Subject: Soft robotic glove for hand rehabilitation

Hello,

Our stroke rehabilitation group needs a soft robotic glove that closes and opens a paralysed right hand. We would show it to patients and clinics first, so each set also needs a test hand that wears the glove on the bench. We expect to need ten sets a year.

The glove must fit a medium hand, with fingers up to 22 mm across at the root. It should curl each finger through 150 degrees in all and the thumb through 130, at up to 90 degrees a second. In a fist of about 100 degrees each fingertip should carry 0.1 kg. All five digits may move together. The hand must open again without the patient's help, and the wrist must be free to bend by 50 degrees with the hand closed.

Nothing hard should drive the joints. What sits on the hand may weigh 500 g at most. The test hand must stand up by itself with 0.1 kg on every fingertip.

We use it indoors, in dry rooms with ordinary European wall sockets. Near the patient we allow 12 V, and the set may draw 7 W. A session is short: 20 full closings before anything has to be refilled or changed is enough. The whole set should fit on 0.8 m square of bench.

The wearer must be able to stop it with the free left hand. A stop or a power cut must let the hand go, not hold it closed.

The sets will be built by a small soft-robotics workshop. Two technicians do everything by hand, and ten sets a year don't justify hard tooling.

Kind regards

The designer's answer:

**1. What one digit has to do**

A mass of 0.1 kg pulls with 1 N. On the index it hangs 75 mm from the knuckle's hinge, so a level finger needs about 0.075 N m. In the fist I estimate 0.06 N m for the payload, 0.06 to bend the parts that later open the hand, and 0.015 for friction: 0.135 N m. I rate each digit at 0.16 N m, with 0.2 N m as its peak.

**2. Bend the finger from its back, without squeezing its joints**

A motor and tendon is the obvious alternative. A tendon under the finger runs about 8 mm from the joint's middle, so 0.16 N m takes 20 N, and all of it squeezes a paralysed joint. A gas-filled bar on the back carries its tension inside itself. It presses with about 4 N on the hand (0.16 N m over 40 mm) and less on the fingertip. I choose the bar.

**3. The 7 W limit settles the supply**

- Separate control of five digits needs at least five valves. At 3 W each that is 15 W. One fill valve and one vent valve take 6 W, so all digits share one circuit.
- The chambers hold 5 x 11 x 5 x 17.4 x 14.9 mm = 71 cm³. Raising them by 1.2 bar takes 86 cm³ of free gas before they swell. Pumping that in costs at least 15.7 x ln 2.2 - 8.6 = 3.8 J, or 2.2 W over 1.7 s, and the coils leave only 1 W. A pump that feeds the bars directly is out.
- A 16 g carbon dioxide cartridge gives 16/44 x 24 = 8.7 litres, or 435 cm³ for each of 20 closings. That leaves room for swelling chambers, tubes and the bleed holes of section 8.

**4. A bar that curls and doesn't balloon**

The bar is 116 mm long and 22 mm wide, of silicone of 30 Shore A. Eleven chambers at 9 mm pitch share one channel. A woven strip in the base can't stretch, so gas lengthens the back and the bar curls. At 1.1 bar the straight bar gives 0.11 x 17.4 x 14.9 x 10.5 = 0.30 N m.

Walls of 1.2 mm would balloon if left bare. A woven hoop closes round each chamber and its floor, so the pressure doesn't have to be held by the bonded seam. A pleated knit mesh lines the roofs and the 1 mm slots between chambers; it gives a quarter, then locks. Soft flanks, 0.8 mm thick, keep skin out of the slots.

All five digits take the same bar, so one set of moulds makes all fifty a year.

**5. The bar must slide on the finger**

The test finger bends on a line 11.9 mm from the bar's strain limiter. Over 150 degrees the two shift by 11.9 x 2.62 = 31 mm. A bar sewn down at both ends would have to stretch by that much, and its base can't.

So it is fast at one place, a hook-and-loop band at the finger's root. A satin runner under the bar slides through one loop on the hand and one on the finger, and a satin shoe slides on the fingertip. The index is tightest: the knuckle asks for 11.9 x 1.41 = 16.8 mm, and 17.1 mm is free.

**6. Opening the hand again**

A silicone cage lies along the palm side of each finger. Its two rails act as the return spring. A solid pad of the same 18 mm height would have to shorten by 8 mm at each joint (20 mm x 0.40 rad), so five separate arches stand on the rails. A gap between them shuts at 25 degrees. I use 23 in each of three gaps, and the knuckle bends the other 81 (61 in the thumb).

**7. A test hand that bends like a hand**

The silicone fingers have four creases, each leaving a 2 mm web: one at the knuckle and three behind gaps of the cage. The palm is nylon, with a hollow under each knuckle, because the first arch would otherwise land on it before full curl. The hand leans back over an oak base 56 mm wide. On oak alone, about 0.75 kg x 9.81 x 28 mm = 0.21 N m would hold it up. I estimate that the payload tips with 0.09 N m at most, but a push of about 1 N at the fingertips would also tip it.

So the oak is only 8 mm thick and stands on a steel plate of 230 x 130 x 8 mm, which weighs 1.86 kg. The plate reaches forward under the fingers, as tubes and the spare cartridge lie behind. Even toward the back, its weaker side, 1.86 x 9.81 x 65 mm + 0.68 x 9.81 x 28 mm = 1.37 N m holds the hand up. To fall over, the stand's centre of mass must rise by 32 mm, which takes 2.54 x 9.81 x 0.032 = 0.8 J. I take a patient's arm as 3.5 kg at 0.5 m/s, which brings 0.44 J. A much faster arm can still knock it over.

**8. Letting go**

Without current the fill valve is shut and the vent valve open. The emergency stop breaks the supply of both coils itself, so no software is involved. A one-way throttle slows the filling only. The stop stands to the left on its own 120 mm plate, about 0.35 m from the test hand, where the wearer's free left hand can strike it.

A pinched tube would shut the gas in. So each inlet connector has a bleed hole of 0.2 mm in its collar, on the side away from the hand, which empties its bar whichever tube is pinched:
- At 1.2 bar one hole passes 0.0314 mm² x 0.8 x 157 m/s x 2.2 = 8.7 cm³ of free gas a second. I estimate that a bar is empty after 3 s, or after 8 if its chambers have swollen to twice their volume.
- All five holes take 43 cm³ a second, or 130 for 3 s at full pressure. Chambers swollen to twice their volume take 71 x 2 x 2.2 - 71 = 241. Together that is 371 of the 435 cm³ for each closing. Every further second in the fist costs 43 more.
- To hold the fist, the controller keeps the fill valve open.
- Lint can clog so fine a hole unseen. Before each session the glove is therefore closed on the test hand and each of its five finger tubes clipped shut, as a clogged bar could otherwise empty through its neighbours' holes: all five fingers must let go.

Pressure comes down in steps:
- The piercing head gives 6 bar and relieves at 8.
- The regulator gives 1.2 bar at most, with a safety valve at 1.6.
- A relief valve in the port block opens at 1.4 bar. Its spring presses with 1.0 N on a 3 mm seat of 7.1 mm².
- Every bar is proved at 2.1 bar.

**9. Tubes, leads and boards**

Valves, gas and boards stay on the bench, which keeps their mass off the hand. One 4 mm tube feeds a manifold on the cuff, and five finger tubes bow out behind the hand with slack for a bent wrist. The manifold's printed barbs are only 0.45 mm thick at the lip, so each stands in a shroud that reaches 4 mm past it and takes side pull. Cable ties hold the coil and stop leads and the sensor's tube to the boards.

Bought parts include the stretch glove, valves, regulator, piercing head, cartridges, throttle, sensor, stop, adapter, fittings and tubes. The five tube clips for the check in section 8 are bought too, and left undrawn.

**Making ten sets a year**

- Bars, cages, plugs and test fingers: silicone cast in moulds. The cage's tunnel is open along its flat side, so a blade on the flat core can form it.
- Limiters, hoops, meshes, runners and bands: cut from cloth and tape, then folded or sewn.
- Palm and fingertips: sintered PA12. The palm is hollow and open at the wrist, so loose powder runs out.
- Manifold: printed resin, outlets up, flushed through its barbs.
- Port block and valve plate: acetal, milled and drilled, with straight galleries.
- Inlet connectors: turned acetal, drilled 1 mm wide from the collar's rim to 1 mm short of the bore, then 0.2 mm through. Base: routed oak. Stand plate: steel, sawn, drilled, counterbored and painted. Stop plate: cut aluminium sheet. Boards: FR4, etched and soldered.

**Assembly and service**

1. Sew hoops, band, runner and shoe to the limiter, then cast the base strip over the seams. No needle enters the bar after that.
2. Tie the inlet connector into the chamber body, bond on chambers and plug, lap the hoops, and prove the bar under water, with its bleed hole plugged for this test only.
3. Sew each cage to its sleeve, the sleeve to the band and the finger's loop over the runner. Then sew the five digits, their hand loops and the manifold to the glove.
4. Screw the palm down through the steel plate and the oak, pull the glove on, and snap in fingers and tips.
5. Build port block, valve plate, boards and stop. One dowel of each valve is set in by 3 mm, so a reversed valve can't be seated.
6. Push every tube home, shut the head's knob, and screw the cartridge in last.

A worn digit comes off by its seams at the band and its hand loop.

**Check against the brief**

- *Finger 22 mm across:* met at the band, which still laps by 15 mm at 23 mm. Whether the sleeve, with a cage sewn to it, stretches as far in comfort is to be tested. For the medium hand, the stretch glove is bought in size M.
- *150 and 130 degrees:* missed for the index on the stand. It meets the straight thumb from 105 degrees and is stopped before 150; in a fist it comes down on the thumb at about 95. The thumb's seat in the palm must move toward the wrist and turn outward until the index clears it; place and angle are to be worked out, and the grip gets looser. The other digits have the room, but middle and ring cages rub past about 100, so the seats of these two fingers must move apart; how far is to be worked out. Torque is thin at full curl: I estimate 0.15 N m at 1.1 bar, below my rating, against 0.134 for an empty finger. To be tested.
- *0.1 kg in the fist:* to be tested. I estimate 0.18 N m against 0.135.
- *90 degrees a second:* to be tested.
- *Nothing hard drives the joints:* met. Only silicone and cloth cross them.
- *Opens by itself:* to be tested on a stiff hand. The springs give only about 0.06 N m, and less on a patient, as the test finger's own webs are part of that. If it is too little, the cage's rails must be thicker, which takes torque from the curl.
- *Wrist bent by 50 degrees:* to be tested; the tubes are laid out for 60.
- *500 g on the hand:* met, at about 310 g: five bars of 36 g, five cages of 16 g, and cloth, tubes and manifold.
- *Test hand stands under load:* met, at about 1.37 N m against 0.09. A steady push of about 6 N at the fingertips still tips it.
- *12 V, 7 W:* 12 V is met, by an adapter whose Europlug fits ordinary European sockets. The coils take 6 W; whether the logic keeps within the last 1 W is to be tested.
- *20 closings:* to be tested. I estimate 371 of the 435 cm³ for each closing, bleed included, and 34 for the check before the session, which leaves 30 for the tubes.
- *0.8 m square:* met, at about 0.60 x 0.65 m.
- *Stop and power cut let go:* met with clear tubes. With a pinched tube the bleed holes let the hand go, in 3 to 8 s by my estimate; that is to be tested. If the main tube is pinched, it goes faster to press a fitting's collar on the port block and pull its tube out.

The bar's burst pressure and fatigue life are untested. Sample bars must be cycled and then burst before anyone wears the glove. Nothing drives the thumb across the palm, so the test hand closes in a power grip and can't pinch.

The model that follows doesn't have the new seats of thumb, middle and ring finger yet. Next:

1. Try the bleed on one finger with its tube clamped.
2. Run the bar tests.
3. Find the thumb's place and angle and the room between middle and ring finger, and print a new palm.

The first two hold up the release of the whole set, the last that of the test hand.

design.py (build123d, millimetres) builds the pieces and their assembly, and ends with product, the parts list, where each made piece names the folder of its shop programs. Its other words: bodies: what moves as one, the first standing still; joins: how the copies of a body hold; joints: a tree, each at 0 in the pose drawn; stops: copies that meet at the end of a range; couples: gears, screws, belts and cables; springs: their two ends; cables: drawn only; order: each copy with the way it comes from, and how far; show: about six seconds of the product at work; beside: lies by the product; slings: cloth or cord fast to two bodies; yearly: how many are made in a year; spec: the ratings, loads, sizes and flows of such a product; drives: what moves each axis; tools: tool points with their payload. Part 1 of 3:

FILE: design.py
"""Soft pneumatic rehabilitation glove on its test hand, with its gas supply, valves and controller."""
import math

from build123d import *


# ---------------------------------------------------------------- sizes: stand and hand
BASE_L, BASE_W, BASE_T, BASE_EDGE = 220, 56, 16, 2
BASE_X = -9  # the middle of the base
# The oak stands on a steel plate, and BASE_T is the height of both. The plate reaches forward, as tubes and the spare cartridge lie behind
STAND_PLATE_L, STAND_PLATE_W, STAND_PLATE_T, STAND_PLATE_R, STAND_PLATE_Y = 230, 130, 8, 9, -32
SCREW_CLEAR, SCREW_SINK, SCREW_SINK_DEEP, WASHER_T = 4.5, 10, 6, 0.8  # M4 cap screws with washers, from below
WRIST_Y = 6  # the hand leans back from there, so that the closed hand and its payload stand over the base
WRIST_SCREWS = [(-16, WRIST_Y), (14, WRIST_Y)]
INSERT_HOLE, INSERT_DEEP = 5, 11  # for M4 heat-set inserts

CLOTH, EASE = 1, 0.15  # the cloth, and its room on the hand
FORM_WALL, FORM_FOOT, FORM_DRAIN, FORM_ROOM_TOP = 3, 32, 16, 66  # the hollow ends below the little finger's bed
# height, little-finger edge x y, thumb edge x y, thickness, cupping, how far the cloth folds off the form
PALM_ROWS = [
    (16, -30, 6, 28, 6, 38, 0, 0),
    (27, -30, 6, 27, 6, 37, 0, 0),
    (38, -30, 5, 25, 6, 35, 0, 0),
    (44, -36, 4, 24, 7, 38, 0, 1),
    (50, -37, 5, 24, 9, 36, 0, 0),
    (56, -41, 6, 29, 12, 41, 0, 2),
    (63, -43, 7, 28, 16, 36, 1, 0),
    (73, -46, 8, 28, 20, 33, 2, 0),
    (82, -50, 6, 31, 22, 29, 3, 0),
    (92, -58, -2, 34, 22, 27, 4, 0),
    (103, -64, -7, 33, 23, 25, 6, 0),
    (115, -66, -10, 24, 29, 23, 8, 0),
    (128, -66, -9, 12, 39, 21, 7, 0),
    (139, -61, -2, 4, 43, 19, 4, 0),
    (149, -47, 15, -3, 42, 14, 1, 0),
]
PALM_FULLNESS, PALM_SECTIONS, PALM_POINTS = 2.3, 36, 20

# A digit's frame: z toward the tip from the cage's root, y toward the back of the hand.
# At rest a digit is straight, and all five take one cage and one actuator
# The fingers curl side by side. Nothing drives the thumb's opposition: on the stand it closes toward ring and little finger in a power grip,
# the index closes over it, and there is no pinch. Worn, each digit follows the wearer's own.
# root x y z, then lean, spread and roll in degrees, fingertip, tip of the actuator, range of the curl
DIGITS = {
    "thumb": ((23, 21, 122), (29, 28, -26), "Thumb tip", 71, 130),
    "index": ((-9, 41, 156), (17, -25, 37), "Index tip", 81, 150),
    "middle": ((-40, 22, 154), (28, -29, 48), "Fingertip", 76, 150),
    "ring": ((-64, -6, 146), (48, -38, 71), "Fingertip", 75, 150),
    "little": ((-65, -11, 116), (48, -46, 71), "Little tip", 68, 150),
}
TIP_ENDS = {"Thumb tip": 70, "Index tip": 79, "Fingertip": 71, "Little tip": 66}
FINGER_W, FINGER_T, FINGER_R = 20, 11, 4
KNUCKLE, TIP_START, HEM_START, HEM_L, LOOP_L = -7, 46, 52, 4, 8  # along the digit: where the palm ends, and the fingertip and the hem begin
SKIN = FINGER_T / 2 + CLOTH  # from a digit's middle to the cloth's outside
TENON_W, TENON_T, TENON_R, TENON_L, TENON_GRIP = 13, 6, 2, 8, 0.2
BEAD, BEAD_L = 0.8, 4  # the bead that snaps a tenon into its socket
CREASES, CREASE_W, CREASE_WEB = 4, 3, 2  # the dummy's joints: slits in its back, at the knuckle and behind three gaps of the cage
TIP_EDGE, LEAD_IN, DIMPLE_D = 2, 0.5, 2
TIP_GRIP = 0.02  # sleeve and tip loop grip the fingertip by their own stretch
ROOT_ROWS = [(1, 0.5), (-14, 1), (-30, 0.5), (-46, -3)]  # along a digit, and how its knuckle swells as it blends into the palm
THENAR_ROWS = [(76, 18, 21, 10, 9), (91, 26, 26, 11, 10), (107, 35, 30, 8, 8), (121, 44, 31, 2.5, 3)]  # cloth bunched beside the thumb: z, x, y, radii
BED_W, BED_H, BED_RUNOUT = 29, 34, 22  # the flats that the actuators lie on
BED_OPEN = 8  # from so far along its actuator, the little finger's bed runs out to the edge of the form
CURL_Z = 15

CAGE_W, CAGE_H, RAIL_H, RAIL_END = 25, 18, 6, 0.5
ARCHES, ARCH_PITCH, ARCH_T, ARCH_CROWN, ARCH_EDGE = 5, 14, 10, 5, 1.2  # a gap shuts at 25 degrees
TUNNEL_W, TUNNEL_H, TUNNEL_R = 8, 10, 2
CAGE_L = (ARCHES - 1) * ARCH_PITCH + ARCH_T + 2 * RAIL_END
WEB_Y, WEB_Z = EASE + (CREASE_WEB - FINGER_T) / 2, RAIL_END + (ARCH_T - ARCH_PITCH) / 2  # the middle of the web on which the knuckle hinges
GAP_BEND = 23  # what each gap bends at the end of the range, short of shut; the knuckle has room for the rest
HOLLOW_PLAY = 2  # round the first arch and the cloth in the palm's hollow, so that neither wedges

BAR_L, STRIP_W, BAR_H = 116, 22, 20
STRIP_T, FLANK_T = 2.3, 0.8  # the base strip's flanks are the smooth sides of the bar
STRIP_PAD = 1  # its pads reach into the chambers
BAR_W = STRIP_W - 2 * FLANK_T
TAPE_T, TAPE_R, BOND = 0.3, 0.5, 0.1  # thin cloth, the inside radius of its folds, and a line of fresh silicone
TIGHT_R = TAPE_T  # a fold that is drawn tight round an edge
BODY_W, BODY_H = BAR_W - 2 * TAPE_T, BAR_H - STRIP_T - TAPE_T
CHAMBERS, CHAMBER_PITCH, CHAMBER_FIRST = 11, 9, 14
CHAMBER_LAST = CHAMBER_FIRST + (CHAMBERS - 1) * CHAMBER_PITCH
CHAMBER_WALL, CHANNEL_W, CHANNEL_H = 1.2, 2, 1.5  # the wall is the silicone inside the cloth
SLOT_W, SLOT_FLOOR = 2 * TAPE_R, CHANNEL_H + CHAMBER_WALL + TAPE_T  # slots right across the back part the chambers
SLOTS = [CHAMBER_FIRST + (k + 0.5) * CHAMBER_PITCH for k in range(CHAMBERS - 1)]
CHAMBER_L = CHAMBER_PITCH - SLOT_W - 2 * (TAPE_T + CHAMBER_WALL)
HOOP_W, HOOP_LAP, HOOP_SPINE = 6, 16, 4  # cloth right round each chamber, lapped on its roof
INLET_Y, INLET_D, BOSS_D, BOSS_L, BOSS_GRIP = 8.5, 3.5, 9, 5, 0.4
PLUG_HEAD, PLUG_D, PLUG_L = 2, 5, 5  # the tip of the bar shuts the mouth through which the channel is blown clear
BODY_L = BAR_L - PLUG_HEAD
LIMITER_W, LIMITER_T = 18, 0.5
KEY_D, KEY_ROWS = 2, 14  # two rows of holes in the strain limiter, between the hoops, by which the silicone keys into it
BAND_W, BAND_T, BAND_HOOKS = 10, 0.5, 0.1  # the strap round a finger's root, and the room of the hooks between its two layers
LIFT = TAPE_T + BAND_T  # runner and band lie between the glove and the actuator
RUNNER_W, RUNNER_SEAM, RUNNER_PLAY, RAMP = 10, 4, 0.1, 30  # the tape on which the actuator slides; tapes step up at that angle
SHOE_L = 6  # satin, folded round the bar's nose
KEEPER_W, KEEPER_SPAN = 6, 18  # the two loops that the runner slides through
HAND_KEEPER_Z, FINGER_KEEPER_Z = KNUCKLE - KEEPER_W, (CAGE_L - KEEPER_W) / 2

TUBE_D, TUBE_BORE = 4, 2.5  # polyurethane tube 4 x 2.5
BARB_D, BARB_NECK, BARB_BORE, BARB_L = 3.1, 2.8, 1.6, 7  # for that tube
SHROUD_D, SHROUD_BORE, SHROUD_L = 7.4, 5, BARB_L + TUBE_D  # it reaches past a printed barb, so that its rim takes knocks and the tube's side pull
STEM_D, STEM_NECK, STEM_L, STEM_BARB, COLLAR_D, COLLAR_L = 5.4, 4.4, 10, 4, 10, 2  # the collar keeps the tie on the boss
BLEED_D, BLEED_L, BLEED_MOUTH = 0.2, 1, 1  # it empties the actuator if a tube is pinched

MANIFOLD_AT = Pos(-3, WRIST_Y + 15, 35)  # on the back of the cuff
MANIFOLD_L, MANIFOLD_T, MANIFOLD_H, MANIFOLD_BORE, OUTLET_PITCH = 50, 8, 8, 3, 8
OUTLETS = ["supply", "little", "ring", "middle", "index", "thumb"]
HANK_AT, HANK_R, HANK_PITCH, HANK_TURNS = (6, 80), 20, 5, 3.5  # the spare length of the glove's tube lies coiled behind the wrist
FLANGE_L, FLANGE_H, FLANGE_T, EYELET_D, EYELET_PITCH = 34, 16, 1.5, 1.5, 9  # sewn to the cuff

# ---------------------------------------------------------------- sizes: the gas side
PORT_D, PORT_PITCH, PORT_TAP, PORT_DRILL, PORT_DRILLED, PORT_MOUTH = 6, 1, 7.5, 5, 9.5, 6.4  # M6 ports
SEAL_D, SEAL_T = 10, 1  # a flat sealing ring under each fitting
FITTING_D, FITTING_L, FITTING_HEX, FITTING_HEX_L, FITTING_THREAD = 9.5, 10, 10, 7, 6  # push-in fitting M6 for 4 mm tube
RELEASE_D, RELEASE_L, RELEASE_SLEEVE = 8, 2.5, 5.6

FOOT_PLATE_T, FOOT_PLATE_FRONT, FOOT_PLATE_SIDE = 1, 9, 9
BLOCK_L, BLOCK_W, BLOCK_H = 30, 40, 14
BLOCK_AT = Pos(50, 4, BASE_T + FOOT_PLATE_T)
BLOCK_HOLES, BLOCK_TAP, BLOCK_DRILL = [(-9, -12), (9, -12)], 9.5, 11  # M4 from below
GALLERY_Y, GALLERY_Z, BRANCH_D, BACK_PORTS = 7, 8, 2.8, {"glove": -8.5, "sensor": 4.5}
SEAT_D, SEAT_DEEP, BALL_D, RELIEF_VENT, RELIEF_VENT_DEEP = 3, 23, 4, 4, 17.5  # the relief valve opens at 1.4 bar
RELIEF_D, RELIEF_TAP, RELIEF_SCREW_L, RELIEF_KEY = 6, 14.5, 12, 3  # its screw, M6: 0.2 bar a turn
CAP_D, CAP_T, CAP_STEM, CAP_ROOM = 6.8, 1, 3, 7  # a flush cap seals the screw once it is set against a gauge
RELIEF_WIRE, RELIEF_COIL, RELIEF_TURNS, RELIEF_FREE = 0.3, 3.8, 12, 14.7
BALL_DEEP = SEAT_DEEP - math.sqrt(BALL_D ** 2 - SEAT_D ** 2) / 2
RELIEF_FITTED = round(BALL_DEEP - math.sqrt(BALL_D ** 2 / 4 - (RELIEF_COIL / 2 - RELIEF_WIRE) ** 2) - RELIEF_SCREW_L - CAP_T, 2)

PLATE_AT = Pos(-204, 315, 0) * Rot(0, 0, 6)
PLATE_L, PLATE_W, PLATE_T, PLATE_PAD = 113, 72, 12, 4
VALVES, VALVE_Y = {"vent": 24, "fill": 90}, 14
VALVE_W, VALVE_H, VALVE_L, COVER_T, PILOT_L, PILOT_H, COIL_L, COIL_H = 22, 35, 42, 5, 14, 32, 28, 29
COVER_SCREWS = [(-6.5, 31), (6.5, 4)]
VALVE_PLUG_W, VALVE_PLUG_H, VALVE_PLUG_LID, GLAND_D, GLAND_L, BUTTON_D = 20, 30, 14, 12, 12, 6.5
VALVE_PORTS, VALVE_PORT_D = {"exhaust": 7, "work": 21, "supply": 35}, 4  # in the valve's underside
VALVE_SCREWS = [(-7.5, 14), (7.5, 28)]  # M3 from below
VALVE_DOWELS = [(7.5, 14), (-4.5, 28)]  # one is set in, so that a valve that is turned round stands on both and can't be seated
DOWEL_D, DOWEL_L, DOWEL_DEEP, DOWEL_DRILL, DOWEL_DRILLED, DOWEL_GRIP, DOWEL_PLAY = 3, 8, 5, 2.8, 6.5, 0.03, 0.1
RING_BORE, RING_CORD, RING_POCKET, RING_SEAT, RING_LEAD = 5, 1.5, 8.2, 1.15, 0.3  # O-rings 5 x 1.5, in pockets of the plate under each port
SPOOL_D, SPOOL_L, SPOOL_NECK, SPOOL_GROOVE, SPOOL_TAIL, SPOOL_STROKE = 8, 40, 4, (7.5, 32), 9, 3
SPIGOT_D, SPIGOT_L, STEM_PIN, NOZZLE_SPIGOT, BLADE_PITCH = 11, 3, 4, 6, 11  # where the parts of a valve and of the piercing head sit in each other
M3_CLEAR, M3_SINK, M3_SINK_DEEP = 3.4, 6, 4

CARTRIDGE_L, CARTRIDGE_D, CARTRIDGE_WALL, SHOULDER_L, NECK_D, NECK_L, NECK_PITCH = 88.6, 21.9, 1.2, 11, 9.525, 9, 1.058  # 16 g, neck 3/8-24 UNF
NECK_BLEND = 3
SLEEVE_D, SLEEVE_START, SLEEVE_L, SLEEVE_GRIP, SLEEVE_BEVEL = 29, 4, 61, 0.3, 3
GAS_AT = Pos(87, 230, SLEEVE_D / 2) * Rot(0, 0, 17)
SPARE_AT = Pos(-71, 64, CARTRIDGE_D / 2) * Rot(0, 0, 197)
HEAD_PAST, HEAD_SOCKET, HEAD_BARREL, HEAD_TILT, HEAD_BORE = 4, 15, 13, 17, 1.5
HEAD_LOW, HEAD_HIGH, HEAD_KNOB, KNOB_GAP, NOZZLE_D, NOZZLE_L = 6.5, 14, 5, 0.5, 11, 16
NEEDLE_D, NEEDLE_SEAT, NEEDLE_THREAD, NEEDLE_PITCH, NEEDLE_OPEN = 3, 3, 5.5, 0.5, 720  # the knob's shut-off valve, M4 x 0.5: open in two turns
HEAD_RELIEF_HEX, HEAD_RELIEF_L = 7, 6  # the relief valve of the first stage
REGULATOR_AT = Pos(2, 338, 0)
REGULATOR_W, REGULATOR_H, BONNET_D, BONNET_H, KNOB_D, KNOB_H = 24, 22, 20, 10, 16, 10
SAFETY_HEX, SAFETY_HEX_L, SAFETY_L, SAFETY_VENT = 10, 5, 22, 2.5  # the safety valve in its gauge port

# ---------------------------------------------------------------- sizes: the electric side
BOARD_T, BOARD_R = 1.6, 2
CONTROLLER_L, CONTROLLER_W, FOOT_D, FOOT_H, FOOT_IN = 132, 96, 14, 6, (9, 7.5)  # the feet stick clear of the solder joints
CONTROLLER_AT = Pos(-148, 169, FOOT_H) * Rot(0, 0, 29)
THROTTLE_XY, THROTTLE_L, THROTTLE_W, THROTTLE_AXIS, THROTTLE_SCREWS, THROTTLE_BORE = (50, 45), 33, 16, 16.5, 20, 1.5
THROTTLE_RING, THROTTLE_RING_L, THROTTLE_COLLAR, THROTTLE_COLLAR_L, THROTTLE_SOCKET = 12, 2.5, 11, 4, 8
SENSOR_XY, SENSOR_L, SENSOR_T, SENSOR_H, SENSOR_LIFT, SENSOR_EYES = (99, 14), 26, 6, 12, 6, 11
EYE_D, EYE_RIM, SENSOR_BARB = 3.2, 5.5, (3, 2.6)
PIN_PITCH, PIN_D, PIN_HOLE, SENSOR_PINS = 2.54, 0.8, 1, 6
JACK_Y, JACK_SLOT = 70, (3, 1)  # the DC socket 5.5 x 2.1 and its plated slots
JACK_PIN = 2.0  # centre pin
JACK_MOUTH = 6.4  # opening for the plug
JACK_WIDE = 9  # body width
JACK_HIGH = 11  # height of the front block
JACK_BLOCK = 3.5  # length of the front block
JACK_LEN = 14.5  # body length
JACK_FRONT = 13.7  # from the origin to the front face
JACK_AXIS = 6.5  # the plug's axis above the board
JACK_DEEP = 9.5  # depth that the plug enters
JACK_SLEEVE = 6  # from the origin forward to the sleeve's terminal
JACK_SIDE = [4.7, 3]  # the switch's terminal: sideways, forward
JACK_TAB = [2.4, 0.4, 3.5]  # terminals: width, thickness, length below the board
TIE_W, TIE_T, TIE_HEAD, TIE_GRIP, TIE_HOLE, TIE_SPAN = 2.5, 1, (4.7, 5, 3.6), 0.1, 3, 6  # cable ties 2.5 x 100, through two holes each
TUBE_TIE, STOP_TIE, LEAD_TIES = (123, 46), (127, 57), [(4, 21.5), (4, 10.5)]  # they hold the sensor's tube and the leads of stop and coils to their boards
SHEATH_PAST = 6  # how far a coil lead's sheath reaches past its tie
LINK_Y, STOP_XY, LINK_Z, HEADER_XY, HEADER_H = 64, (117, STOP_TIE[1]), 3, (10, 80), 8.5  # the controller's sockets for the driver, the stop button and the programmer
DRIVER_L, DRIVER_W, SMALL_FOOT_D, SMALL_FOOT_H, SMALL_FOOT_IN = 64, 32, 8, 3, (11, 5)
DRIVER_AT = Pos(-302, 193, SMALL_FOOT_H) * Rot(0, 0, 13)
TERMINAL_XY, TERMINAL_HOLE, TERMINAL_WIRE = (19, 16), 1.3, 3.6  # the coils' terminal block, on the driver
TERMINAL_POLES = 4  # poles
TERMINAL_PITCH = 5.0  # pitch
TERMINAL_L = 20.0  # length
TERMINAL_FRONT = 4  # from the pins' row to the wires' side
TERMINAL_BACK = 3.6  # from the pins' row to the back
TERMINAL_H = 10  # height above the board
TERMINAL_PIN = 3.8  # pin length below the board's face
TERMINAL_PIND = 1  # pin diameter
TERMINAL_CAGE = 3.8  # clamp width
TERMINAL_SCREW = 2.5  # screw thread
# The programmer lies beside the controller on a short ribbon
PROGRAMMER_AT = CONTROLLER_AT * Pos(6, 103, -FOOT_H) * Rot(0, 0, 27)
PROGRAMMER_W, PROGRAMMER_L, PROGRAMMER_H = 36, 50, 11
ADAPTER_W, ADAPTER_L, ADAPTER_DEEP, ADAPTER_PIN, ADAPTER_PITCH = 44, 72, 31, 4, 18.6  # Europlug adapter
ADAPTER_AT = Pos(18, 510, ADAPTER_W / 2) * Rot(0, -90, 0)
DC_PLUG_D, DC_PLUG_L, DC_BARREL = 10, 22, 5.5  # DC plug 5.5 x 2.1
STOP_AT = Pos(-345, 105, 0)  # the emergency stop stands clear of hand and tubes, on the side of the wearer's free left hand
STOP_PLATE_W, STOP_PLATE_T, STOP_PLATE_R, STOP_SCREWS, STOP_TAP = 120, 2, 9, 24, 8  # its base plate, on four rubber feet; four M3 from below
STOP_PLATE_AT = STOP_AT * Pos(0, 0, FOOT_H)
STOP_BOX_AT = STOP_PLATE_AT * Pos(0, 0, STOP_PLATE_T)
STOP_W, STOP_H, STOP_LID, STOP_COLLAR, STOP_COLLAR_H, STOP_LEAD_Z = 36, 34, 12, 20, 5, 9
STOP_HEAD, STOP_HEAD_H, STOP_STEM, STOP_STEM_IN, STOP_TRAVEL = 30, 14, 13, 8, 4
SEAM = 0.4  # where the shells of a bought case meet

UP = (Align.CENTER, Align.CENTER, Align.MIN)
DOWN = (Align.CENTER, Align.CENTER, Align.MAX)


def digit_at(name):
    root, (lean, spread, roll) = DIGITS[name][:2]
    return Pos(*root) * Rot(lean, spread, roll)


def strip_at(name):
    return digit_at(name) * Pos(0, SKIN + LIFT, DIGITS[name][3] - BAR_L)


def bar_at(name):
    return strip_at(name) * Pos(0, STRIP_T, 0)


def inlet_at(name):
    return bar_at(name) * Pos(0, INLET_Y, -BOSS_L) * Rot(180, 0, 0)


def point(place, x=0, y=0, z=0):
    return (place * Pos(x, y, z)).position


def way(place, x=0, y=0, z=1):
    return point(place, x, y, z) - point(place)


# ---------------------------------------------------------------- the hand
def even(rows, count):
    """Rows at even steps of height, on curves that pass through the given ones and never overshoot them."""
    rates = [[(v - u) / (b[0] - a[0]) for u, v in zip(a, b)] for a, b in zip(rows, rows[1:])]
    slopes = [rates[0], *([2 * p * q / (p + q) if p * q > 0 else 0 for p, q in zip(a, b)] for a, b in zip(rates, rates[1:])), rates[-1]]
    out = []
    for i in range(count):
        z = rows[0][0] + i * (rows[-1][0] - rows[0][0]) / (count - 1)
        k = max(j for j in range(len(rows) - 1) if rows[j][0] <= z)
        h = rows[k + 1][0] - rows[k][0]
        t = (z - rows[k][0]) / h
        out.append([(1 + 2 * t) * (1 - t) ** 2 * a + t * (1 - t) ** 2 * h * p + t * t * (3 - 2 * t) * b + t * t * (t - 1) * h * q
                    for a, b, p, q in zip(rows[k], rows[k + 1], slopes[k], slopes[k + 1])])
    return out


def palm_outline(row, inset):
    """A full oval from the little finger's edge to the thumb's, cupped toward the back of the hand."""
    _, x0, y0, x1, y1, thick, cup, _ = row
    middle, along = Vector(x0 + x1, y0 + y1) / 2, Vector(x1 - x0, y1 - y0)
    across = Vector(-along.Y, along.X).normalized()
    points = []
    for k in range(PALM_POINTS):
        turn = 2 * math.pi * k / PALM_POINTS
        u, v = (math.copysign(abs(f(turn)) ** (2 / PALM_FULLNESS), f(turn)) for f in (math.cos, math.sin))
        points.append(middle + along.normalized() * u * (along.length / 2 - inset) + across * (v * (thick / 2 - inset) + cup * (1 - u * u)))
    return points


def palm_loft(inset, folds=True, low=0, high=math.inf):
    rows = [r for r in even(PALM_ROWS, PALM_SECTIONS) if low <= r[0] <= high]
    with BuildPart() as palm:
        for row in rows:
            lean = 1 + 0.6 * max(0, row[0] - 101) / 48  # the web of the thumb slopes
            with BuildSketch(Plane.XY.offset(min(row[0], PALM_ROWS[-1][0] - inset))):
                with BuildLine():
                    outline = palm_outline(row, inset * lean + (0 if folds else row[7]))
                    add(Edge.make_spline(outline, periodic=True, parameters=list(range(PALM_POINTS + 1))))
                make_face()
        loft()
    return palm.part


def finger_section(grow=0.0):
    with BuildSketch() as section:
        RectangleRounded(FINGER_W + 2 * grow, FINGER_T + 2 * grow, FINGER_R + grow)
    return section.sketch


def digit_room(grow):
    """For a finger, its band and its cage, from z = 0 on."""
    with BuildPart() as room, Locations((0, 1 - CAGE_H / 2, 0)):
        Box(CAGE_W + 2 * (1 + grow), CAGE_H + 2 * (SKIN + 2 + grow), CAGE_L, align=UP)
    return room.part


def hand(inset, folds=True):
    """Wrist, palm and five knuckles, that far inside the glove's outer face."""
    grow = CLOTH - inset
    with BuildPart() as body:
        add(palm_loft(inset, folds))
        for name in DIGITS:
            for z, swell in ROOT_ROWS:
                with BuildSketch(Plane(digit_at(name) * Pos(0, 0, z + inset * (z == ROOT_ROWS[-1][0])))):
                    add(finger_section(grow + swell))
            loft()
        if not inset:
            for z, x, y, wide, deep in THENAR_ROWS:
                with BuildSketch(Plane.XY.offset(z)), Locations((x, y)):
                    Ellipse(wide, deep)
            loft()
        for name in DIGITS:
            with Locations(strip_at(name) * Pos(0, -LIFT - inset, -BED_RUNOUT - inset)):  # the actuator's bed
                Box(BED_W + 2 * inset, BED_H, BAR_L, align=(Align.CENTER, Align.MIN, Align.MIN), mode=Mode.SUBTRACT)
            with Locations(digit_at(name) * Pos(0, 0, -inset)):
                add(digit_room(inset), mode=Mode.SUBTRACT)
        with Locations(MANIFOLD_AT * Pos(0, -inset, 0)):  # the manifold's bed
            Box(2 * MANIFOLD_L, MANIFOLD_T, FLANGE_H + 2 * (1 + inset), align=(Align.CENTER, Align.MIN, Align.CENTER), mode=Mode.SUBTRACT)
    return body.part


def make_glove():
    """A stock fingerless stretch glove, as it sits on the hand."""
    with BuildPart() as glove:
        add(hand(0))
        add(hand(CLOTH), mode=Mode.SUBTRACT)
        with BuildSketch(*[Plane(digit_at(name)) for name in DIGITS]):
            add(finger_section())
        extrude(amount=2 * CLOTH, both=True, mode=Mode.SUBTRACT)
    return glove.part


def tenon_socket():
    """From its mouth at z = 0 upward, with a groove for the bead at its floor."""
    with BuildPart() as socket:
        with BuildSketch():
            RectangleRounded(TENON_W, TENON_T, TENON_R)
        extrude(amount=TENON_L)
        with BuildSketch(Plane.XY.offset(TENON_L - BEAD_L)):
            RectangleRounded(TENON_W + 2 * BEAD, TENON_T + 2 * BEAD, TENON_R + BEAD)
        extrude(amount=BEAD_L + LEAD_IN)
    return socket.part


def arch_outline(grow=0.0):
    """It stands on y = 0 and rises toward -y."""
    with BuildSketch() as outline:
        with Locations((0, CAGE_W / 2 - CAGE_H)):
            Circle(CAGE_W / 2 + grow)
            Rectangle(CAGE_W + 2 * grow, CAGE_H - CAGE_W / 2, align=(Align.CENTER, Align.MIN))
        split(bisect_by=Plane.XZ)
    return outline.sketch


def curled_cage_at(name):
    """The root of a cage at the end of its digit's range."""
    swing = DIGITS[name][4] - (CREASES - 1) * GAP_BEND
    return digit_at(name) * Pos(0, WEB_Y, WEB_Z) * Rot(swing, 0, 0) * Pos(0, -SKIN - WEB_Y, -WEB_Z)


def make_palm_form():
    with BuildPart() as form:
        add(hand(CLOTH + EASE, False))
        add(palm_loft(CLOTH + FORM_WALL, False, BASE_T + FORM_FOOT, FORM_ROOM_TOP), mode=Mode.SUBTRACT)
        with Locations((sum(x for x, _ in WRIST_SCREWS) / 2, WRIST_Y, BASE_T)):
            Cylinder(FORM_DRAIN / 2, FORM_FOOT + 8, align=UP, mode=Mode.SUBTRACT)
        with Locations(*[(x, y, BASE_T) for x, y in WRIST_SCREWS]):
            Cylinder(INSERT_HOLE / 2, INSERT_DEEP, align=UP, mode=Mode.SUBTRACT)
            Cone(INSERT_HOLE / 2 + LEAD_IN, INSERT_HOLE / 2, LEAD_IN, align=UP, mode=Mode.SUBTRACT)
        with Locations(*[digit_at(name) * Pos(0, 0, KNUCKLE) for name in DIGITS]):
            add(digit_room(0), mode=Mode.SUBTRACT)
            add(tenon_socket(), rotation=(180, 0, 0), mode=Mode.SUBTRACT)
        with Locations(strip_at("little") * Pos(0, -LIFT - CLOTH - EASE, BED_OPEN)):
            Box(BED_W, BED_H, BAR_L, align=(Align.MAX, Align.MIN, Align.MIN), mode=Mode.SUBTRACT)
        for name in DIGITS:  # a hollow under each knuckle takes the first arch and the glove's cloth as the digit curls
            floor = Plane(curled_cage_at(name)).offset(-CLOTH)
            with BuildSketch(floor):
                add(arch_outline(CLOTH + HOLLOW_PLAY))
            extrude(amount=CAGE_H, dir=floor.z_dir, mode=Mode.SUBTRACT)
    return form.part


def finger_creases():
    with BuildPart() as creases:
        with BuildSketch(Plane.YZ):
            with Locations(*[(EASE + CREASE_WEB, WEB_Z + k * ARCH_PITCH) for k in range(CREASES)]):
                SlotOverall(FINGER_T, CREASE_W)
        extrude(amount=FINGER_W / 2 + 1, both=True)
    return creases.part


def make_dummy_finger():
    """Silicone of 30 Shore A. It hinges on the webs at its palm side, next to the rails of the cage."""
    with BuildPart() as finger:
        with BuildSketch(Plane.XY.offset(KNUCKLE)):
            add(finger_section(-EASE))
        extrude(amount=TIP_START - KNUCKLE)
        with BuildSketch(Plane.XY.offset(KNUCKLE - TENON_L)):
            RectangleRounded(TENON_W + TENON_GRIP, TENON_T + TENON_GRIP, TENON_R)
        extrude(amount=TIP_START - KNUCKLE + 2 * TENON_L)
        with BuildSketch(Plane.XY.offset(KNUCKLE - TENON_L), Plane.XY.offset(TIP_START + TENON_L - BEAD_L)):
            RectangleRounded(TENON_W + 2 * BEAD, TENON_T + 2 * BEAD, TENON_R + BEAD)
        extrude(amount=BEAD_L)
        chamfer([e for k in (0, -1) for e in finger.edges().group_by(Axis.Z)[k]], 2 * BEAD)
        add(finger_creases(), mode=Mode.SUBTRACT)
    return finger.part


def fingertip(end):
    with BuildPart() as tip:
        with BuildSketch(Plane.XY.offset(TIP_START)):
            add(finger_section(TIP_GRIP))
        extrude(amount=end - TIP_START)
        fillet(tip.edges().group_by(Axis.Z)[-1], TIP_EDGE)
        with Locations((0, 0, TIP_START)):
            add(tenon_socket(), mode=Mode.SUBTRACT)
        chamfer(tip.faces().sort_by(Axis.Z)[0].inner_wires()[0].edges(), LEAD_IN)
    return tip.part


def make_thumb_tip():
    with BuildPart() as tip:
        add(fingertip(TIP_ENDS["Thumb tip"]))
        with Locations((0, 0, TIP_ENDS["Thumb tip"])):
            Cone(DIMPLE_D / 4, DIMPLE_D / 2, LEAD_IN, align=DOWN, mode=Mode.SUBTRACT)
    return tip.part


def make_index_tip():
    return fingertip(TIP_ENDS["Index tip"])


def make_fingertip():
    return fingertip(TIP_ENDS["Fingertip"])


def make_little_tip():
    return fingertip(TIP_ENDS["Little tip"])


def cloth_tube(start, length):
    with BuildPart() as tube:
        with BuildSketch(Plane.XY.offset(start)):
            add(finger_section(CLOTH))
            add(finger_section(), mode=Mode.SUBTRACT)
        extrude(amount=length)
    return tube.part


def make_finger_sleeve():
    return cloth_tube(BAND_W, HEM_START - BAND_W)


def make_sleeve_hem():
    return cloth_tube(HEM_START, HEM_L)


def make_tip_loop():
    """White elastic tape that holds sleeve and cage to the fingertip. The actuator slides over it."""
    return cloth_tube(HEM_START + HEM_L, LOOP_L)


def make_cage():
    """Five solid arches on two rails, round a tunnel that is open at both ends and in every gap; it lies on y = 0 and rises toward -y."""
    with BuildPart() as arch:
        with BuildSketch():
            add(arch_outline())
        extrude(amount=ARCH_T, both=True)
        with BuildSketch(Plane.YZ):
            Polygon((0, -ARCH_T / 2), (0, ARCH_T / 2), (-CAGE_H - 1, ARCH_CROWN / 2), (-CAGE_H - 1, -ARCH_CROWN / 2), align=None)
        extrude(amount=CAGE_W, both=True, mode=Mode.INTERSECT)
        fillet([e for e in arch.edges() if e.center().Y < -1 and abs(e.center().Z) > ARCH_CROWN / 4], ARCH_EDGE)
    with BuildPart() as cage:
        Box(CAGE_W - 1, RAIL_H, CAGE_L, align=(Align.CENTER, Align.MAX, Align.MIN))
        fillet(cage.edges().group_by(Axis.Y)[0], 1)
        with Locations(*[(0, 0, RAIL_END + ARCH_T / 2 + k * ARCH_PITCH) for k in range(ARCHES)]):
            add(arch.part)
        with BuildSketch():
            RectangleRounded(TUNNEL_W, 2 * TUNNEL_H, TUNNEL_R)
        extrude(amount=CAGE_L, mode=Mode.SUBTRACT)
    return cage.part


def chamber_plan(inset=0.0):
    """Along the bar and across it."""
    with BuildSketch() as plan, Locations(*[(CHAMBER_FIRST + k * CHAMBER_PITCH, 0) for k in range(CHAMBERS)]):
        RectangleRounded(CHAMBER_L - 2 * inset, BODY_W - 2 * (CHAMBER_WALL + inset), 1 - inset)
    return plan.sketch


def chamber_room():
    """Eleven chambers on one channel, open toward the base strip."""
    with BuildPart() as room:
        with BuildSketch(Plane.ZX):
            add(chamber_plan())
        extrude(amount=BODY_H - TAPE_T - CHAMBER_WALL)
        with Locations((0, 0, CHAMBER_FIRST)):
            Box(CHANNEL_W, CHANNEL_H, CHAMBER_LAST - CHAMBER_FIRST, align=(Align.CENTER, Align.MIN, Align.MIN))
    return room.part


def bar_comb(inset=0.0):
    """The chamber body from the side, with its slots: height first, then length."""
    with BuildSketch() as comb:
        Rectangle(BODY_H - inset, BODY_L, align=(Align.MIN, Align.MIN))
        with Locations(*[(SLOT_FLOOR + BODY_H / 2, z) for z in SLOTS]):
            SlotOverall(BODY_H + 2 * inset, SLOT_W + 2 * inset, mode=Mode.SUBTRACT)
        fillet(comb.vertices().group_by(Axis.X)[-1].sort_by(Axis.Y)[1:-1], TAPE_R + TAPE_T - inset)
    return comb.sketch


def chamber_outside():
    """The end walls of the chambers bulge against each other across the slots, so that no wall has to stretch along the bar."""
    with BuildPart() as bar:
        extrude(Plane.YZ * bar_comb(), amount=BODY_W / 2, both=True)
        with Locations((0, INLET_Y, 0)):
            Cylinder(BOSS_D / 2, BOSS_L, align=DOWN)
    return bar.part


def make_pleated_mesh():
    """Warp-knit polyester over the roofs and down every slot. It gives a quarter each way and then locks, so an end wall bulges but can't balloon."""
    with BuildPart() as mesh:
        with BuildSketch(Plane.YZ):
            add(bar_comb())
            add(bar_comb(TAPE_T), mode=Mode.SUBTRACT)
        extrude(amount=BODY_W / 2, both=True)
    return mesh.part


def make_chamber_body():
    """Tear-resistant silicone of 30 Shore A and 700 % elongation, cast into the pleated mesh."""
    with BuildPart() as bar:
        add(chamber_outside())
        add(make_pleated_mesh(), mode=Mode.SUBTRACT)
        add(chamber_room(), mode=Mode.SUBTRACT)
        with Locations((0, INLET_Y, CHAMBER_FIRST)):
            Cylinder(INLET_D / 2, CHAMBER_FIRST + BOSS_L + 1, align=DOWN, mode=Mode.SUBTRACT)
        with Locations((0, INLET_Y, CHAMBER_LAST)):
            Cylinder(PLUG_D / 2 + BOND, BAR_L - CHAMBER_LAST, align=UP, mode=Mode.SUBTRACT)
    return bar.part


def folded(corners, radius=TAPE_R):
    """The section of a thin cloth whose middle runs through these corners."""
    with BuildSketch() as section:
        with BuildLine():
            FilletPolyline(*corners, radius=radius + TAPE_T / 2)
        trace(line_width=TAPE_T)
    return section.sketch


def hoop_corners():
    """From the inner end of the lap, under the chamber's floor, to the outer end."""
    x, under, inner = (BODY_W + TAPE_T) / 2, LIMITER_T + TAPE_T / 2, BAR_H - TAPE_T / 2
    outer = inner + TAPE_T + BOND
    return [(HOOP_LAP / 2, inner), (-x, inner), (-x, under), (x, under), (x, outer), (-HOOP_LAP / 2, outer)]


HOOP_GAPS = [(z - (CHAMBER_PITCH - HOOP_W) / 2, z + (CHAMBER_PITCH - HOOP_W) / 2) for z in SLOTS]


def hoops_on_spine(corners):
    with BuildPart() as hoops:
        extrude(folded(corners, TIGHT_R), amount=BODY_L, dir=(0, 0, 1))  # the first and the last hoop reach to the ends, round inlet and plug
        with BuildSketch(*[Plane.XY.offset(start) for start, _ in HOOP_GAPS]):
            Rectangle(2 * BAR_W, 6 * BAR_H)
            Rectangle(HOOP_SPINE, 2 * STRIP_T, mode=Mode.SUBTRACT)
        extrude(amount=CHAMBER_PITCH - HOOP_W, mode=Mode.SUBTRACT)
    return hoops.part


def make_hoop_cloth():
    """Woven polyester, sewn onto the strain limiter. Each hoop closes round a chamber and its floor, and carries the pressure past their seam."""
    return hoops_on_spine(hoop_corners())


def make_end_plug():
    with BuildPart() as plug:
        with BuildSketch() as section:
            with Locations((0, TAPE_T)):
                Rectangle(BAR_W, BODY_H, align=(Align.CENTER, Align.MIN))
            fillet(section.vertices().group_by(Axis.Y)[-1], TAPE_R + TAPE_T)
        extrude(amount=PLUG_HEAD)
        with Locations((0, INLET_Y, 0)):
            Cylinder(PLUG_D / 2, PLUG_L, align=DOWN)
        chamfer(plug.edges().group_by(Axis.Z)[0], LEAD_IN)
    return plug.part


def limiter_keys():
    return [(z, side * KEY_ROWS / 2) for side in (-1, 1) for z in SLOTS]


def make_strain_limiter():
    with BuildPart() as limiter:
        with BuildSketch(Plane.ZX):
            Rectangle(BODY_L, LIMITER_W, align=(Align.MIN, Align.CENTER))
            with Locations(*limiter_keys()):
                Circle(KEY_D / 2, mode=Mode.SUBTRACT)
        extrude(amount=LIMITER_T)
    return limiter.part


def make_base_strip():
    """Two pours. The floor is of the chamber body's silicone, and its pads locate that body and make the seam a lap.
    The flanks, of 10 Shore A, lie loose on the chambers and keep skin and cloth out of the slots."""
    with BuildPart() as strip:
        with BuildSketch() as section:
            Rectangle(STRIP_W, BAR_H, align=(Align.CENTER, Align.MIN))
            fillet(section.vertices().group_by(Axis.Y)[-1], FLANK_T / 2)
            with Locations((0, STRIP_T)):
                Rectangle(BAR_W, BAR_H, align=(Align.CENTER, Align.MIN), mode=Mode.SUBTRACT)
        extrude(amount=BAR_L)
        with BuildSketch(Plane.ZX.offset(STRIP_T)):
            add(chamber_plan(BOND))
            Rectangle(2 * BAR_L, CHANNEL_W, mode=Mode.SUBTRACT)
        extrude(amount=STRIP_PAD)
        add(make_strain_limiter(), mode=Mode.SUBTRACT)
        add(make_hoop_cloth(), mode=Mode.SUBTRACT)
    return strip.part


def bridge_corners(start, stop, foot, y_feet, y_span):
    """The middle of a tape that is sewn down on a foot at each end, and stands off between them."""
    ramp = abs(y_span - y_feet) / math.tan(math.radians(RAMP))
    return [(start, y_feet), (start + foot, y_feet), (start + foot + ramp, y_span), (stop - foot - ramp, y_span), (stop - foot, y_feet), (stop, y_feet)]


def runner_corners():
    return bridge_corners(0, BAR_L - SHOE_L, RUNNER_SEAM, -TAPE_T / 2, TAPE_T / 2 - LIFT)


def tape_plane(width):
    """The edge of a tape that runs along the bar."""
    return Plane((width / 2, 0, 0), x_dir=(0, 0, 1), z_dir=(-1, 0, 0))


def make_runner():
    """Satin tape under the strain limiter, bar-tacked to it at both ends and through the root band."""
    with BuildPart() as runner:
        extrude(tape_plane(RUNNER_W) * folded(runner_corners()), amount=RUNNER_W, dir=(-1, 0, 0))
    return runner.part


def shoe_corners():
    nose, under, over = BAR_L + TIGHT_R + TAPE_T / 2, -TAPE_T / 2, STRIP_T + TAPE_T / 2
    return [(BAR_L - SHOE_L, under), (nose, under), (nose, over), (BODY_L, over)]


def make_tip_shoe():
    """The bar slides on the fingertip with its nose, where bare silicone would drag. The shoe's free end is tucked under the end plug."""
    with BuildPart() as shoe:
        extrude(tape_plane(BAR_W) * folded(shoe_corners(), TIGHT_R), amount=BAR_W, dir=(-1, 0, 0))
    return shoe.part


def hand_keeper_corners():
    return bridge_corners(-KEEPER_SPAN / 2, KEEPER_SPAN / 2, (KEEPER_SPAN - RUNNER_W) / 2 - 1, SKIN + TAPE_T / 2, SKIN + 1.5 * TAPE_T + RUNNER_PLAY)


def make_hand_keeper():
    """A belt loop on the glove, behind the knuckle."""
    with BuildPart() as keeper:
        extrude(folded(hand_keeper_corners()), amount=KEEPER_W, dir=(0, 0, 1))
    return keeper.part


def finger_keeper_corners():
    x, top, end = FINGER_W / 2 + CLOTH + TAPE_T / 2, SKIN + 1.5 * TAPE_T + RUNNER_PLAY, FINGER_R - FINGER_T / 2
    return [(x, end), (x, top), (-x, top), (-x, end)]


def make_finger_keeper():
    """A belt loop over the sleeve's back, between two creases, sewn to the sleeve's sides."""
    with BuildPart() as keeper:
        extrude(folded(finger_keeper_corners(), FINGER_R + CLOTH), amount=KEEPER_W, dir=(0, 0, 1))
    return keeper.part


BAND_R = FINGER_R + CLOTH - 1.5 * BAND_T - BAND_HOOKS


def band_corners():
    """The middle of the tape, from its outer end to its inner one. On the finger's back it passes over the runner."""
    (x, y), (x_in, y_in) = ((FINGER_W / 2 + out, FINGER_T / 2 + out) for out in (CLOTH - BAND_T / 2, BAND_R - FINGER_R))
    end, back = FINGER_T / 2 - FINGER_R, SKIN + LIFT - BAND_T / 2
    return [(x, end), (x, -y), (-x, -y), (-x, back), (x_in, back), (x_in, -y_in), (-x_in, -y_in), (-x_in, end)]


def make_root_band():
    """Back-to-back hook-and-loop tape, round finger and runner. Its ends lap by 31 on the dummy, and by 15 on a finger of 23 across."""
    with BuildPart() as band:
        with BuildSketch():
            with BuildLine():
                FilletPolyline(*band_corners(), radius=BAND_R)
            trace(line_width=BAND_T)
        extrude(amount=BAND_W, dir=(0, 0, 1))
    return band.part


def make_boss_tie():
    """A cable tie that clamps the actuator's boss behind the connector's barb."""
    with BuildPart() as tie:
        add(plain_tube(BOSS_D - BOSS_GRIP + 2 * TIE_T, TIE_T, TIE_W))
        with Locations(Pos(0, (BOSS_D - BOSS_GRIP) / 2, TIE_W / 2) * BACK):
            Box(TIE_HEAD[1], TIE_HEAD[0], TIE_HEAD[2], align=UP)
    return tie.part


def make_inlet_connector():
    """A barb for the actuator's boss below z = 0, a collar with the bleed hole, and a barb for the tube."""
    with BuildPart() as connector:
        with BuildSketch(Plane.XZ):
            Polygon((BARB_BORE / 2, -STEM_L), *stem_flank(), (COLLAR_D / 2, 0), (COLLAR_D / 2, COLLAR_L), *barb_flank(COLLAR_L),
                    (BARB_BORE / 2, COLLAR_L + BARB_L), align=None)
        revolve(axis=Axis.Z)
        with Locations(Pos(0, 0, COLLAR_L / 2) * FRONT):  # away from the hand
            Cylinder(BLEED_D / 2, COLLAR_D / 2, align=UP, mode=Mode.SUBTRACT)
        with Locations(Pos(0, -BARB_BORE / 2 - BLEED_L, COLLAR_L / 2) * FRONT):
            Cylinder(BLEED_MOUTH / 2, COLLAR_D / 2, align=UP, mode=Mode.SUBTRACT)
    return connector.part


def stem_flank():
    return [(INLET_D / 2, -STEM_L), (STEM_D / 2, STEM_BARB - 0.5 - STEM_L), (STEM_D / 2, STEM_BARB - STEM_L), (STEM_NECK / 2, STEM_BARB - STEM_L), (STEM_NECK / 2, 0)]


def barb_flank(z, crest=BARB_D, neck=BARB_NECK):
    return [(neck / 2, z), (neck / 2, z + BARB_L - 3.5), (crest / 2, z + BARB_L - 3), (TUBE_BORE / 2, z + BARB_L)]


def make_base():
    with BuildPart() as base:
        with Locations((BASE_X, 0, STAND_PLATE_T)):
            Box(BASE_L, BASE_W, BASE_T - STAND_PLATE_T, align=UP)
        fillet(base.edges().group_by(Axis.Z)[-1], BASE_EDGE)
        with Locations(*[(x, y, BASE_T) for x, y in WRIST_SCREWS + BLOCK_SCREWS]):
            Cylinder(SCREW_CLEAR / 2, BASE_T, align=DOWN, mode=Mode.SUBTRACT)
    return base.part


def make_stand_plate():
    """Its weight and width keep the stand upright when an arm knocks against the hand."""
    with BuildPart() as plate:
        with BuildSketch(), Locations((BASE_X, STAND_PLATE_Y)):
            RectangleRounded(STAND_PLATE_L, STAND_PLATE_W, STAND_PLATE_R)
        extrude(amount=STAND_PLATE_T)
        chamfer(plate.edges().group_by(Axis.Z)[-1], 1)
        with Locations(Plane.XY.reverse()), Locations(*[(x, -y) for x, y in WRIST_SCREWS + BLOCK_SCREWS]):
            CounterBoreHole(SCREW_CLEAR / 2, SCREW_SINK / 2, SCREW_SINK_DEEP)
    return plate.part


def outlet_at(name):
    return MANIFOLD_AT * Pos((OUTLETS.index(name) - (len(OUTLETS) - 1) / 2) * OUTLET_PITCH, MANIFOLD_T, 0) * Rot(-90, 0, 0)


def barb(*sizes):
    with BuildPart() as tail:
        with BuildSketch(Plane.XZ):
            Polygon((0, 0), *barb_flank(0, *sizes), (0, BARB_L), align=None)
        revolve(axis=Axis.Z)
    return tail.part


def make_wrist_manifold():
    """One inlet and five outlets on a flange that is sewn to the cuff."""
    barbs = [MANIFOLD_AT.inverse() * place for place in map(outlet_at, OUTLETS)]
    with BuildPart() as manifold:
        Box(MANIFOLD_L, MANIFOLD_T, MANIFOLD_H, align=(Align.CENTER, Align.MIN, Align.CENTER))
        fillet(manifold.edges().filter_by(Axis.Z), 2)
        with BuildSketch(Plane.ZX):
            RectangleRounded(FLANGE_H, FLANGE_L, 2)
            with GridLocations((FLANGE_H + MANIFOLD_H) / 2 - 0.5, EYELET_PITCH, 2, 4):
                Circle(EYELET_D / 2, mode=Mode.SUBTRACT)
        extrude(amount=FLANGE_T)
        with Locations(*barbs):
            add(plain_tube(SHROUD_D, (SHROUD_D - SHROUD_BORE) / 2, SHROUD_L))
            add(barb())
            with Locations((0, 0, BARB_L)):
                Cylinder(BARB_BORE / 2, BARB_L + MANIFOLD_T / 2, align=DOWN, mode=Mode.SUBTRACT)
        with Locations(Pos(0, MANIFOLD_T / 2, 0) * Rot(0, 90, 0)):
            Cylinder(MANIFOLD_BORE / 2, (len(OUTLETS) - 1) * OUTLET_PITCH + MANIFOLD_BORE, mode=Mode.SUBTRACT)
    return manifold.part

# ---------------------------------------------------------------- port block and valve plate
def drilled(d, depth):
    """A drilled hole with its point, from z = 0 down."""
    with BuildPart() as hole:
        with BuildSketch(Plane.XZ):
            Polygon((0, 0), (0, -depth - d / 2 / math.tan(math.radians(59))), (d / 2, -depth), (d / 2, 0), align=None)
        revolve(axis=Axis.Z)
    return hole.part


def port(depth, bore=PORT_DRILL):
    """A gallery with its tapped mouth."""
    with BuildPart() as hole:
        add(drilled(PORT_DRILL, PORT_DRILLED))
        add(drilled(bore, depth))
        Cylinder(PORT_D / 2, PORT_TAP, align=DOWN)
        Cone(PORT_DRILL / 2, PORT_MOUTH / 2, (PORT_MOUTH - PORT_DRILL) / 2, align=DOWN)
    return hole.part


def seated(mouth):
    """Where a fitting bears on its sealing ring."""
    return mouth * Pos(0, 0, SEAL_T)


RIGHT, LEFT, BACK, FRONT, UNDER = Rot(0, 90, 0), Rot(0, -90, 0), Rot(-90, 0, 0), Rot(90, 0, 0), Rot(180, 0, 0)
# each port's mouth, and how deep its gallery goes
BLOCK_PORTS = {"inlet": (Pos(BLOCK_L / 2, GALLERY_Y, GALLERY_Z) * RIGHT, BLOCK_L / 2 - BACK_PORTS["glove"] + 1),
               **{name: (Pos(x, BLOCK_W / 2, GALLERY_Z) * BACK, BLOCK_W / 2 - GALLERY_Y) for name, x in BACK_PORTS.items()}}
RELIEF = Pos(0, -BLOCK_W / 2, GALLERY_Z) * FRONT
RELIEF_OUTLET = Pos(BLOCK_L / 2, RELIEF_VENT_DEEP - BLOCK_W / 2, GALLERY_Z) * RIGHT
BLOCK_SCREWS = [tuple(point(BLOCK_AT, x, y))[:2] for x, y in BLOCK_HOLES]
PLATE_PORTS = {"supply": (Pos(PLATE_L, VALVE_Y + VALVE_PORTS["supply"], PLATE_T / 2) * RIGHT, PLATE_L - VALVES["fill"] + 2),
               "outlet": (Pos(PLATE_L, VALVE_Y + VALVE_PORTS["work"], PLATE_T / 2) * RIGHT, PLATE_L / 2 + 1),
               "plugged": (Pos(0, VALVE_Y + VALVE_PORTS["work"], PLATE_T / 2) * LEFT, PLATE_L / 2 + 1)}
EXHAUST = (Pos(0, VALVE_Y + VALVE_PORTS["exhaust"], PLATE_T / 2) * LEFT, VALVES["vent"] + 2)
# The plate blanks the third port of each valve, so the fill valve is shut and the vent valve open without current.
RISERS = [(VALVES[valve], VALVE_Y + VALVE_PORTS[name]) for valve, name in (("vent", "exhaust"), ("vent", "work"), ("fill", "work"), ("fill", "supply"))]
PLATE_SCREWS = [(x + dx, VALVE_Y + dy) for x in VALVES.values() for dx, dy in VALVE_SCREWS]
PLATE_DOWELS = [(x + dx, VALVE_Y + dy) for x in VALVES.values() for dx, dy in VALVE_DOWELS]
RING_POCKETS = [(x, VALVE_Y + dy) for x in VALVES.values() for dy in VALVE_PORTS.values()]


def make_foot_plate():
    with BuildPart() as plate:
        with BuildSketch():
            with Locations((-BLOCK_L / 2, BLOCK_W / 2)):
                Rectangle(BLOCK_L, BLOCK_W + FOOT_PLATE_FRONT, align=(Align.MIN, Align.MAX))
                Rectangle(BLOCK_L + FOOT_PLATE_SIDE, BLOCK_W, align=(Align.MIN, Align.MAX))
            with Locations(*BLOCK_HOLES):
                Circle(SCREW_CLEAR / 2, mode=Mode.SUBTRACT)
        extrude(amount=FOOT_PLATE_T)
    return plate.part


def make_port_block():
    with BuildPart() as block:
        Box(BLOCK_L, BLOCK_W, BLOCK_H, align=UP)
        for name, (mouth, depth) in BLOCK_PORTS.items():
            with Locations(mouth):
                add(port(depth, BRANCH_D if name in BACK_PORTS else PORT_DRILL), mode=Mode.SUBTRACT)
        with Locations(RELIEF):
            Cylinder(SEAT_D / 2, BLOCK_W / 2 + GALLERY_Y, align=DOWN, mode=Mode.SUBTRACT)
            Cylinder(PORT_DRILL / 2, SEAT_DEEP, align=DOWN, mode=Mode.SUBTRACT)
            Cylinder(RELIEF_D / 2, RELIEF_TAP, align=DOWN, mode=Mode.SUBTRACT)
            Cylinder(CAP_ROOM / 2, CAP_T, align=DOWN, mode=Mode.SUBTRACT)
        with Locations(RELIEF_OUTLET):
            add(drilled(RELIEF_VENT, BLOCK_L / 2), mode=Mode.SUBTRACT)
        with Locations(*[Pos(x, y) * UNDER for x, y in BLOCK_HOLES]):
            Cylinder(4 / 2, BLOCK_TAP, align=DOWN, mode=Mode.SUBTRACT)
            add(drilled(3.3, BLOCK_DRILL), mode=Mode.SUBTRACT)
    return block.part


def plain_tube(outer, wall, length):
    with BuildPart() as tube:
        Cylinder(outer / 2, length, align=UP)
        Cylinder(outer / 2 - wall, length, align=UP, mode=Mode.SUBTRACT)
    return tube.part


def make_relief_spring():
    return plain_tube(RELIEF_COIL, RELIEF_WIRE, RELIEF_FITTED)


def make_relief_ball():
    with BuildPart() as ball:
        Sphere(BALL_D / 2)
    return ball.part


def make_relief_screw():
    with BuildPart() as screw:
        Cylinder(RELIEF_D / 2, RELIEF_SCREW_L, align=DOWN)
        chamfer(screw.edges().filter_by(GeomType.CIRCLE), 0.5)
        with BuildSketch():
            RegularPolygon(RELIEF_KEY / 2, 6, major_radius=False)
        extrude(amount=-4, mode=Mode.SUBTRACT)
    return screw.part


def make_relief_cap():
    with BuildPart() as cap:
        Cylinder(CAP_D / 2, CAP_T, align=UP)
        with BuildSketch():
            RegularPolygon(RELIEF_KEY / 2 + 0.03, 6, major_radius=False)
        extrude(amount=-CAP_STEM)
    return cap.part


def make_gallery_plug():
    """ISO 7380 M6x6."""
    with BuildPart() as plug:
        with BuildSketch(Plane.XZ):
            with BuildLine():
                Polyline((2.4, 3.3), (0, 3.3), (0, -6), (2.4, -6), (PORT_D / 2, -5.4), (PORT_D / 2, 0), (5.25, 0), (5.25, 0.5))
                RadiusArc((5.25, 0.5), (2.4, 3.3), -5.6)
            make_face()
        revolve(axis=Axis.Z)
        with BuildSketch(Plane.XY.offset(3.3)):
            RegularPolygon(4 / 2, 6, major_radius=False)
        extrude(amount=-2.1, mode=Mode.SUBTRACT)
    return plug.part


def make_dowel():
    """ISO 2338 3x8."""
    with BuildPart() as dowel:
        Cylinder(DOWEL_D / 2, DOWEL_L, align=UP)
        chamfer(dowel.edges().filter_by(GeomType.CIRCLE), DOWEL_D / 10)
    return dowel.part


def make_valve_plate():
    with BuildPart() as plate:
        Box(PLATE_L, PLATE_W, PLATE_T, align=(Align.MIN, Align.MIN, Align.MIN))
        with Locations(*[(x, VALVE_Y, PLATE_T) for x in VALVES.values()]):
            Box(VALVE_W, VALVE_L, PLATE_PAD, align=(Align.CENTER, Align.MIN, Align.MIN))
        for mouth, depth in PLATE_PORTS.values():
            with Locations(mouth):
                add(port(depth), mode=Mode.SUBTRACT)
        with Locations(EXHAUST[0]):
            add(drilled(PORT_DRILL, EXHAUST[1]), mode=Mode.SUBTRACT)
        with Locations(*[(x, y, PLATE_T + PLATE_PAD) for x, y in RISERS]):
            add(drilled(VALVE_PORT_D, PLATE_T / 2 + PLATE_PAD), mode=Mode.SUBTRACT)
        with Locations(*[(x, y, PLATE_T + PLATE_PAD) for x, y in RING_POCKETS]):
            Cylinder(RING_POCKET / 2, RING_SEAT, align=DOWN, mode=Mode.SUBTRACT)
            Cone(RING_POCKET / 2, RING_POCKET / 2 + RING_LEAD, RING_LEAD, align=DOWN, mode=Mode.SUBTRACT)
        with Locations(*[(x, y, PLATE_T + PLATE_PAD) for x, y in PLATE_DOWELS]):
            add(drilled(DOWEL_DRILL, DOWEL_DRILLED), mode=Mode.SUBTRACT)
            Cylinder((DOWEL_D - DOWEL_GRIP) / 2, DOWEL_DEEP, align=DOWN, mode=Mode.SUBTRACT)
        with Locations(*[Pos(x, y) * UNDER for x, y in PLATE_SCREWS]):
            CounterBoreHole(M3_CLEAR / 2, M3_SINK / 2, M3_SINK_DEEP)
    return plate.part


# ---------------------------------------------------------------- bought gas parts
def make_fitting_body():
    with BuildPart() as body:
        Cylinder(FITTING_D / 2, FITTING_L, align=UP)
        Cylinder(PORT_D / 2, FITTING_THREAD, align=DOWN)
        chamfer([body.edges().sort_by(Axis.Z)[k] for k in (0, -1)], 0.5)
        with BuildSketch():
            RegularPolygon(FITTING_HEX / 2, 6, major_radius=False)
        extrude(amount=FITTING_HEX_L)
        Cylinder(TUBE_D / 2, FITTING_L, align=UP, mode=Mode.SUBTRACT)
        with Locations((0, 0, FITTING_L)):
            Cylinder(RELEASE_SLEEVE / 2, 4, align=DOWN, mode=Mode.SUBTRACT)
        with BuildSketch():
            RegularPolygon(TUBE_BORE / 2, 6, major_radius=False)  # for the key that screws it in
        extrude(amount=-FITTING_THREAD, mode=Mode.SUBTRACT)
    return body.part


def release_collar(d, length):
    with BuildPart() as collar:
        with Locations((0, 0, length)):
            Cylinder(d / 2, length - 0.5, align=DOWN)
            chamfer(collar.edges().sort_by(Axis.Z)[-1], 0.4)
            Cylinder(RELEASE_SLEEVE / 2, length + 4, align=DOWN)
            Cylinder(TUBE_D / 2, length + 4, align=DOWN, mode=Mode.SUBTRACT)
    return collar.part


def make_fitting_collar():
    return release_collar(RELEASE_D, RELEASE_L)


def valve_at(name):
    """The middle of the valve body's lower front edge."""
    return PLATE_AT * Pos(VALVES[name], VALVE_Y, PLATE_T + PLATE_PAD)


SPOOL = Pos(0, 0, VALVE_H / 2) * BACK
BEHIND = (Align.CENTER, Align.MIN, Align.MIN)
BUTTON = Pos(0, VALVE_L + PILOT_L / 2, (VALVE_H + PILOT_H) / 2)
BLADES = [Pos(side * BLADE_PITCH / 2, VALVE_L + PILOT_L + COIL_L / 2, VALVE_H) for side in (-1, 1)]
VALVE_GLAND = Pos(0, VALVE_L + PILOT_L + COIL_L + GLAND_L, VALVE_H + VALVE_PLUG_H / 2) * BACK
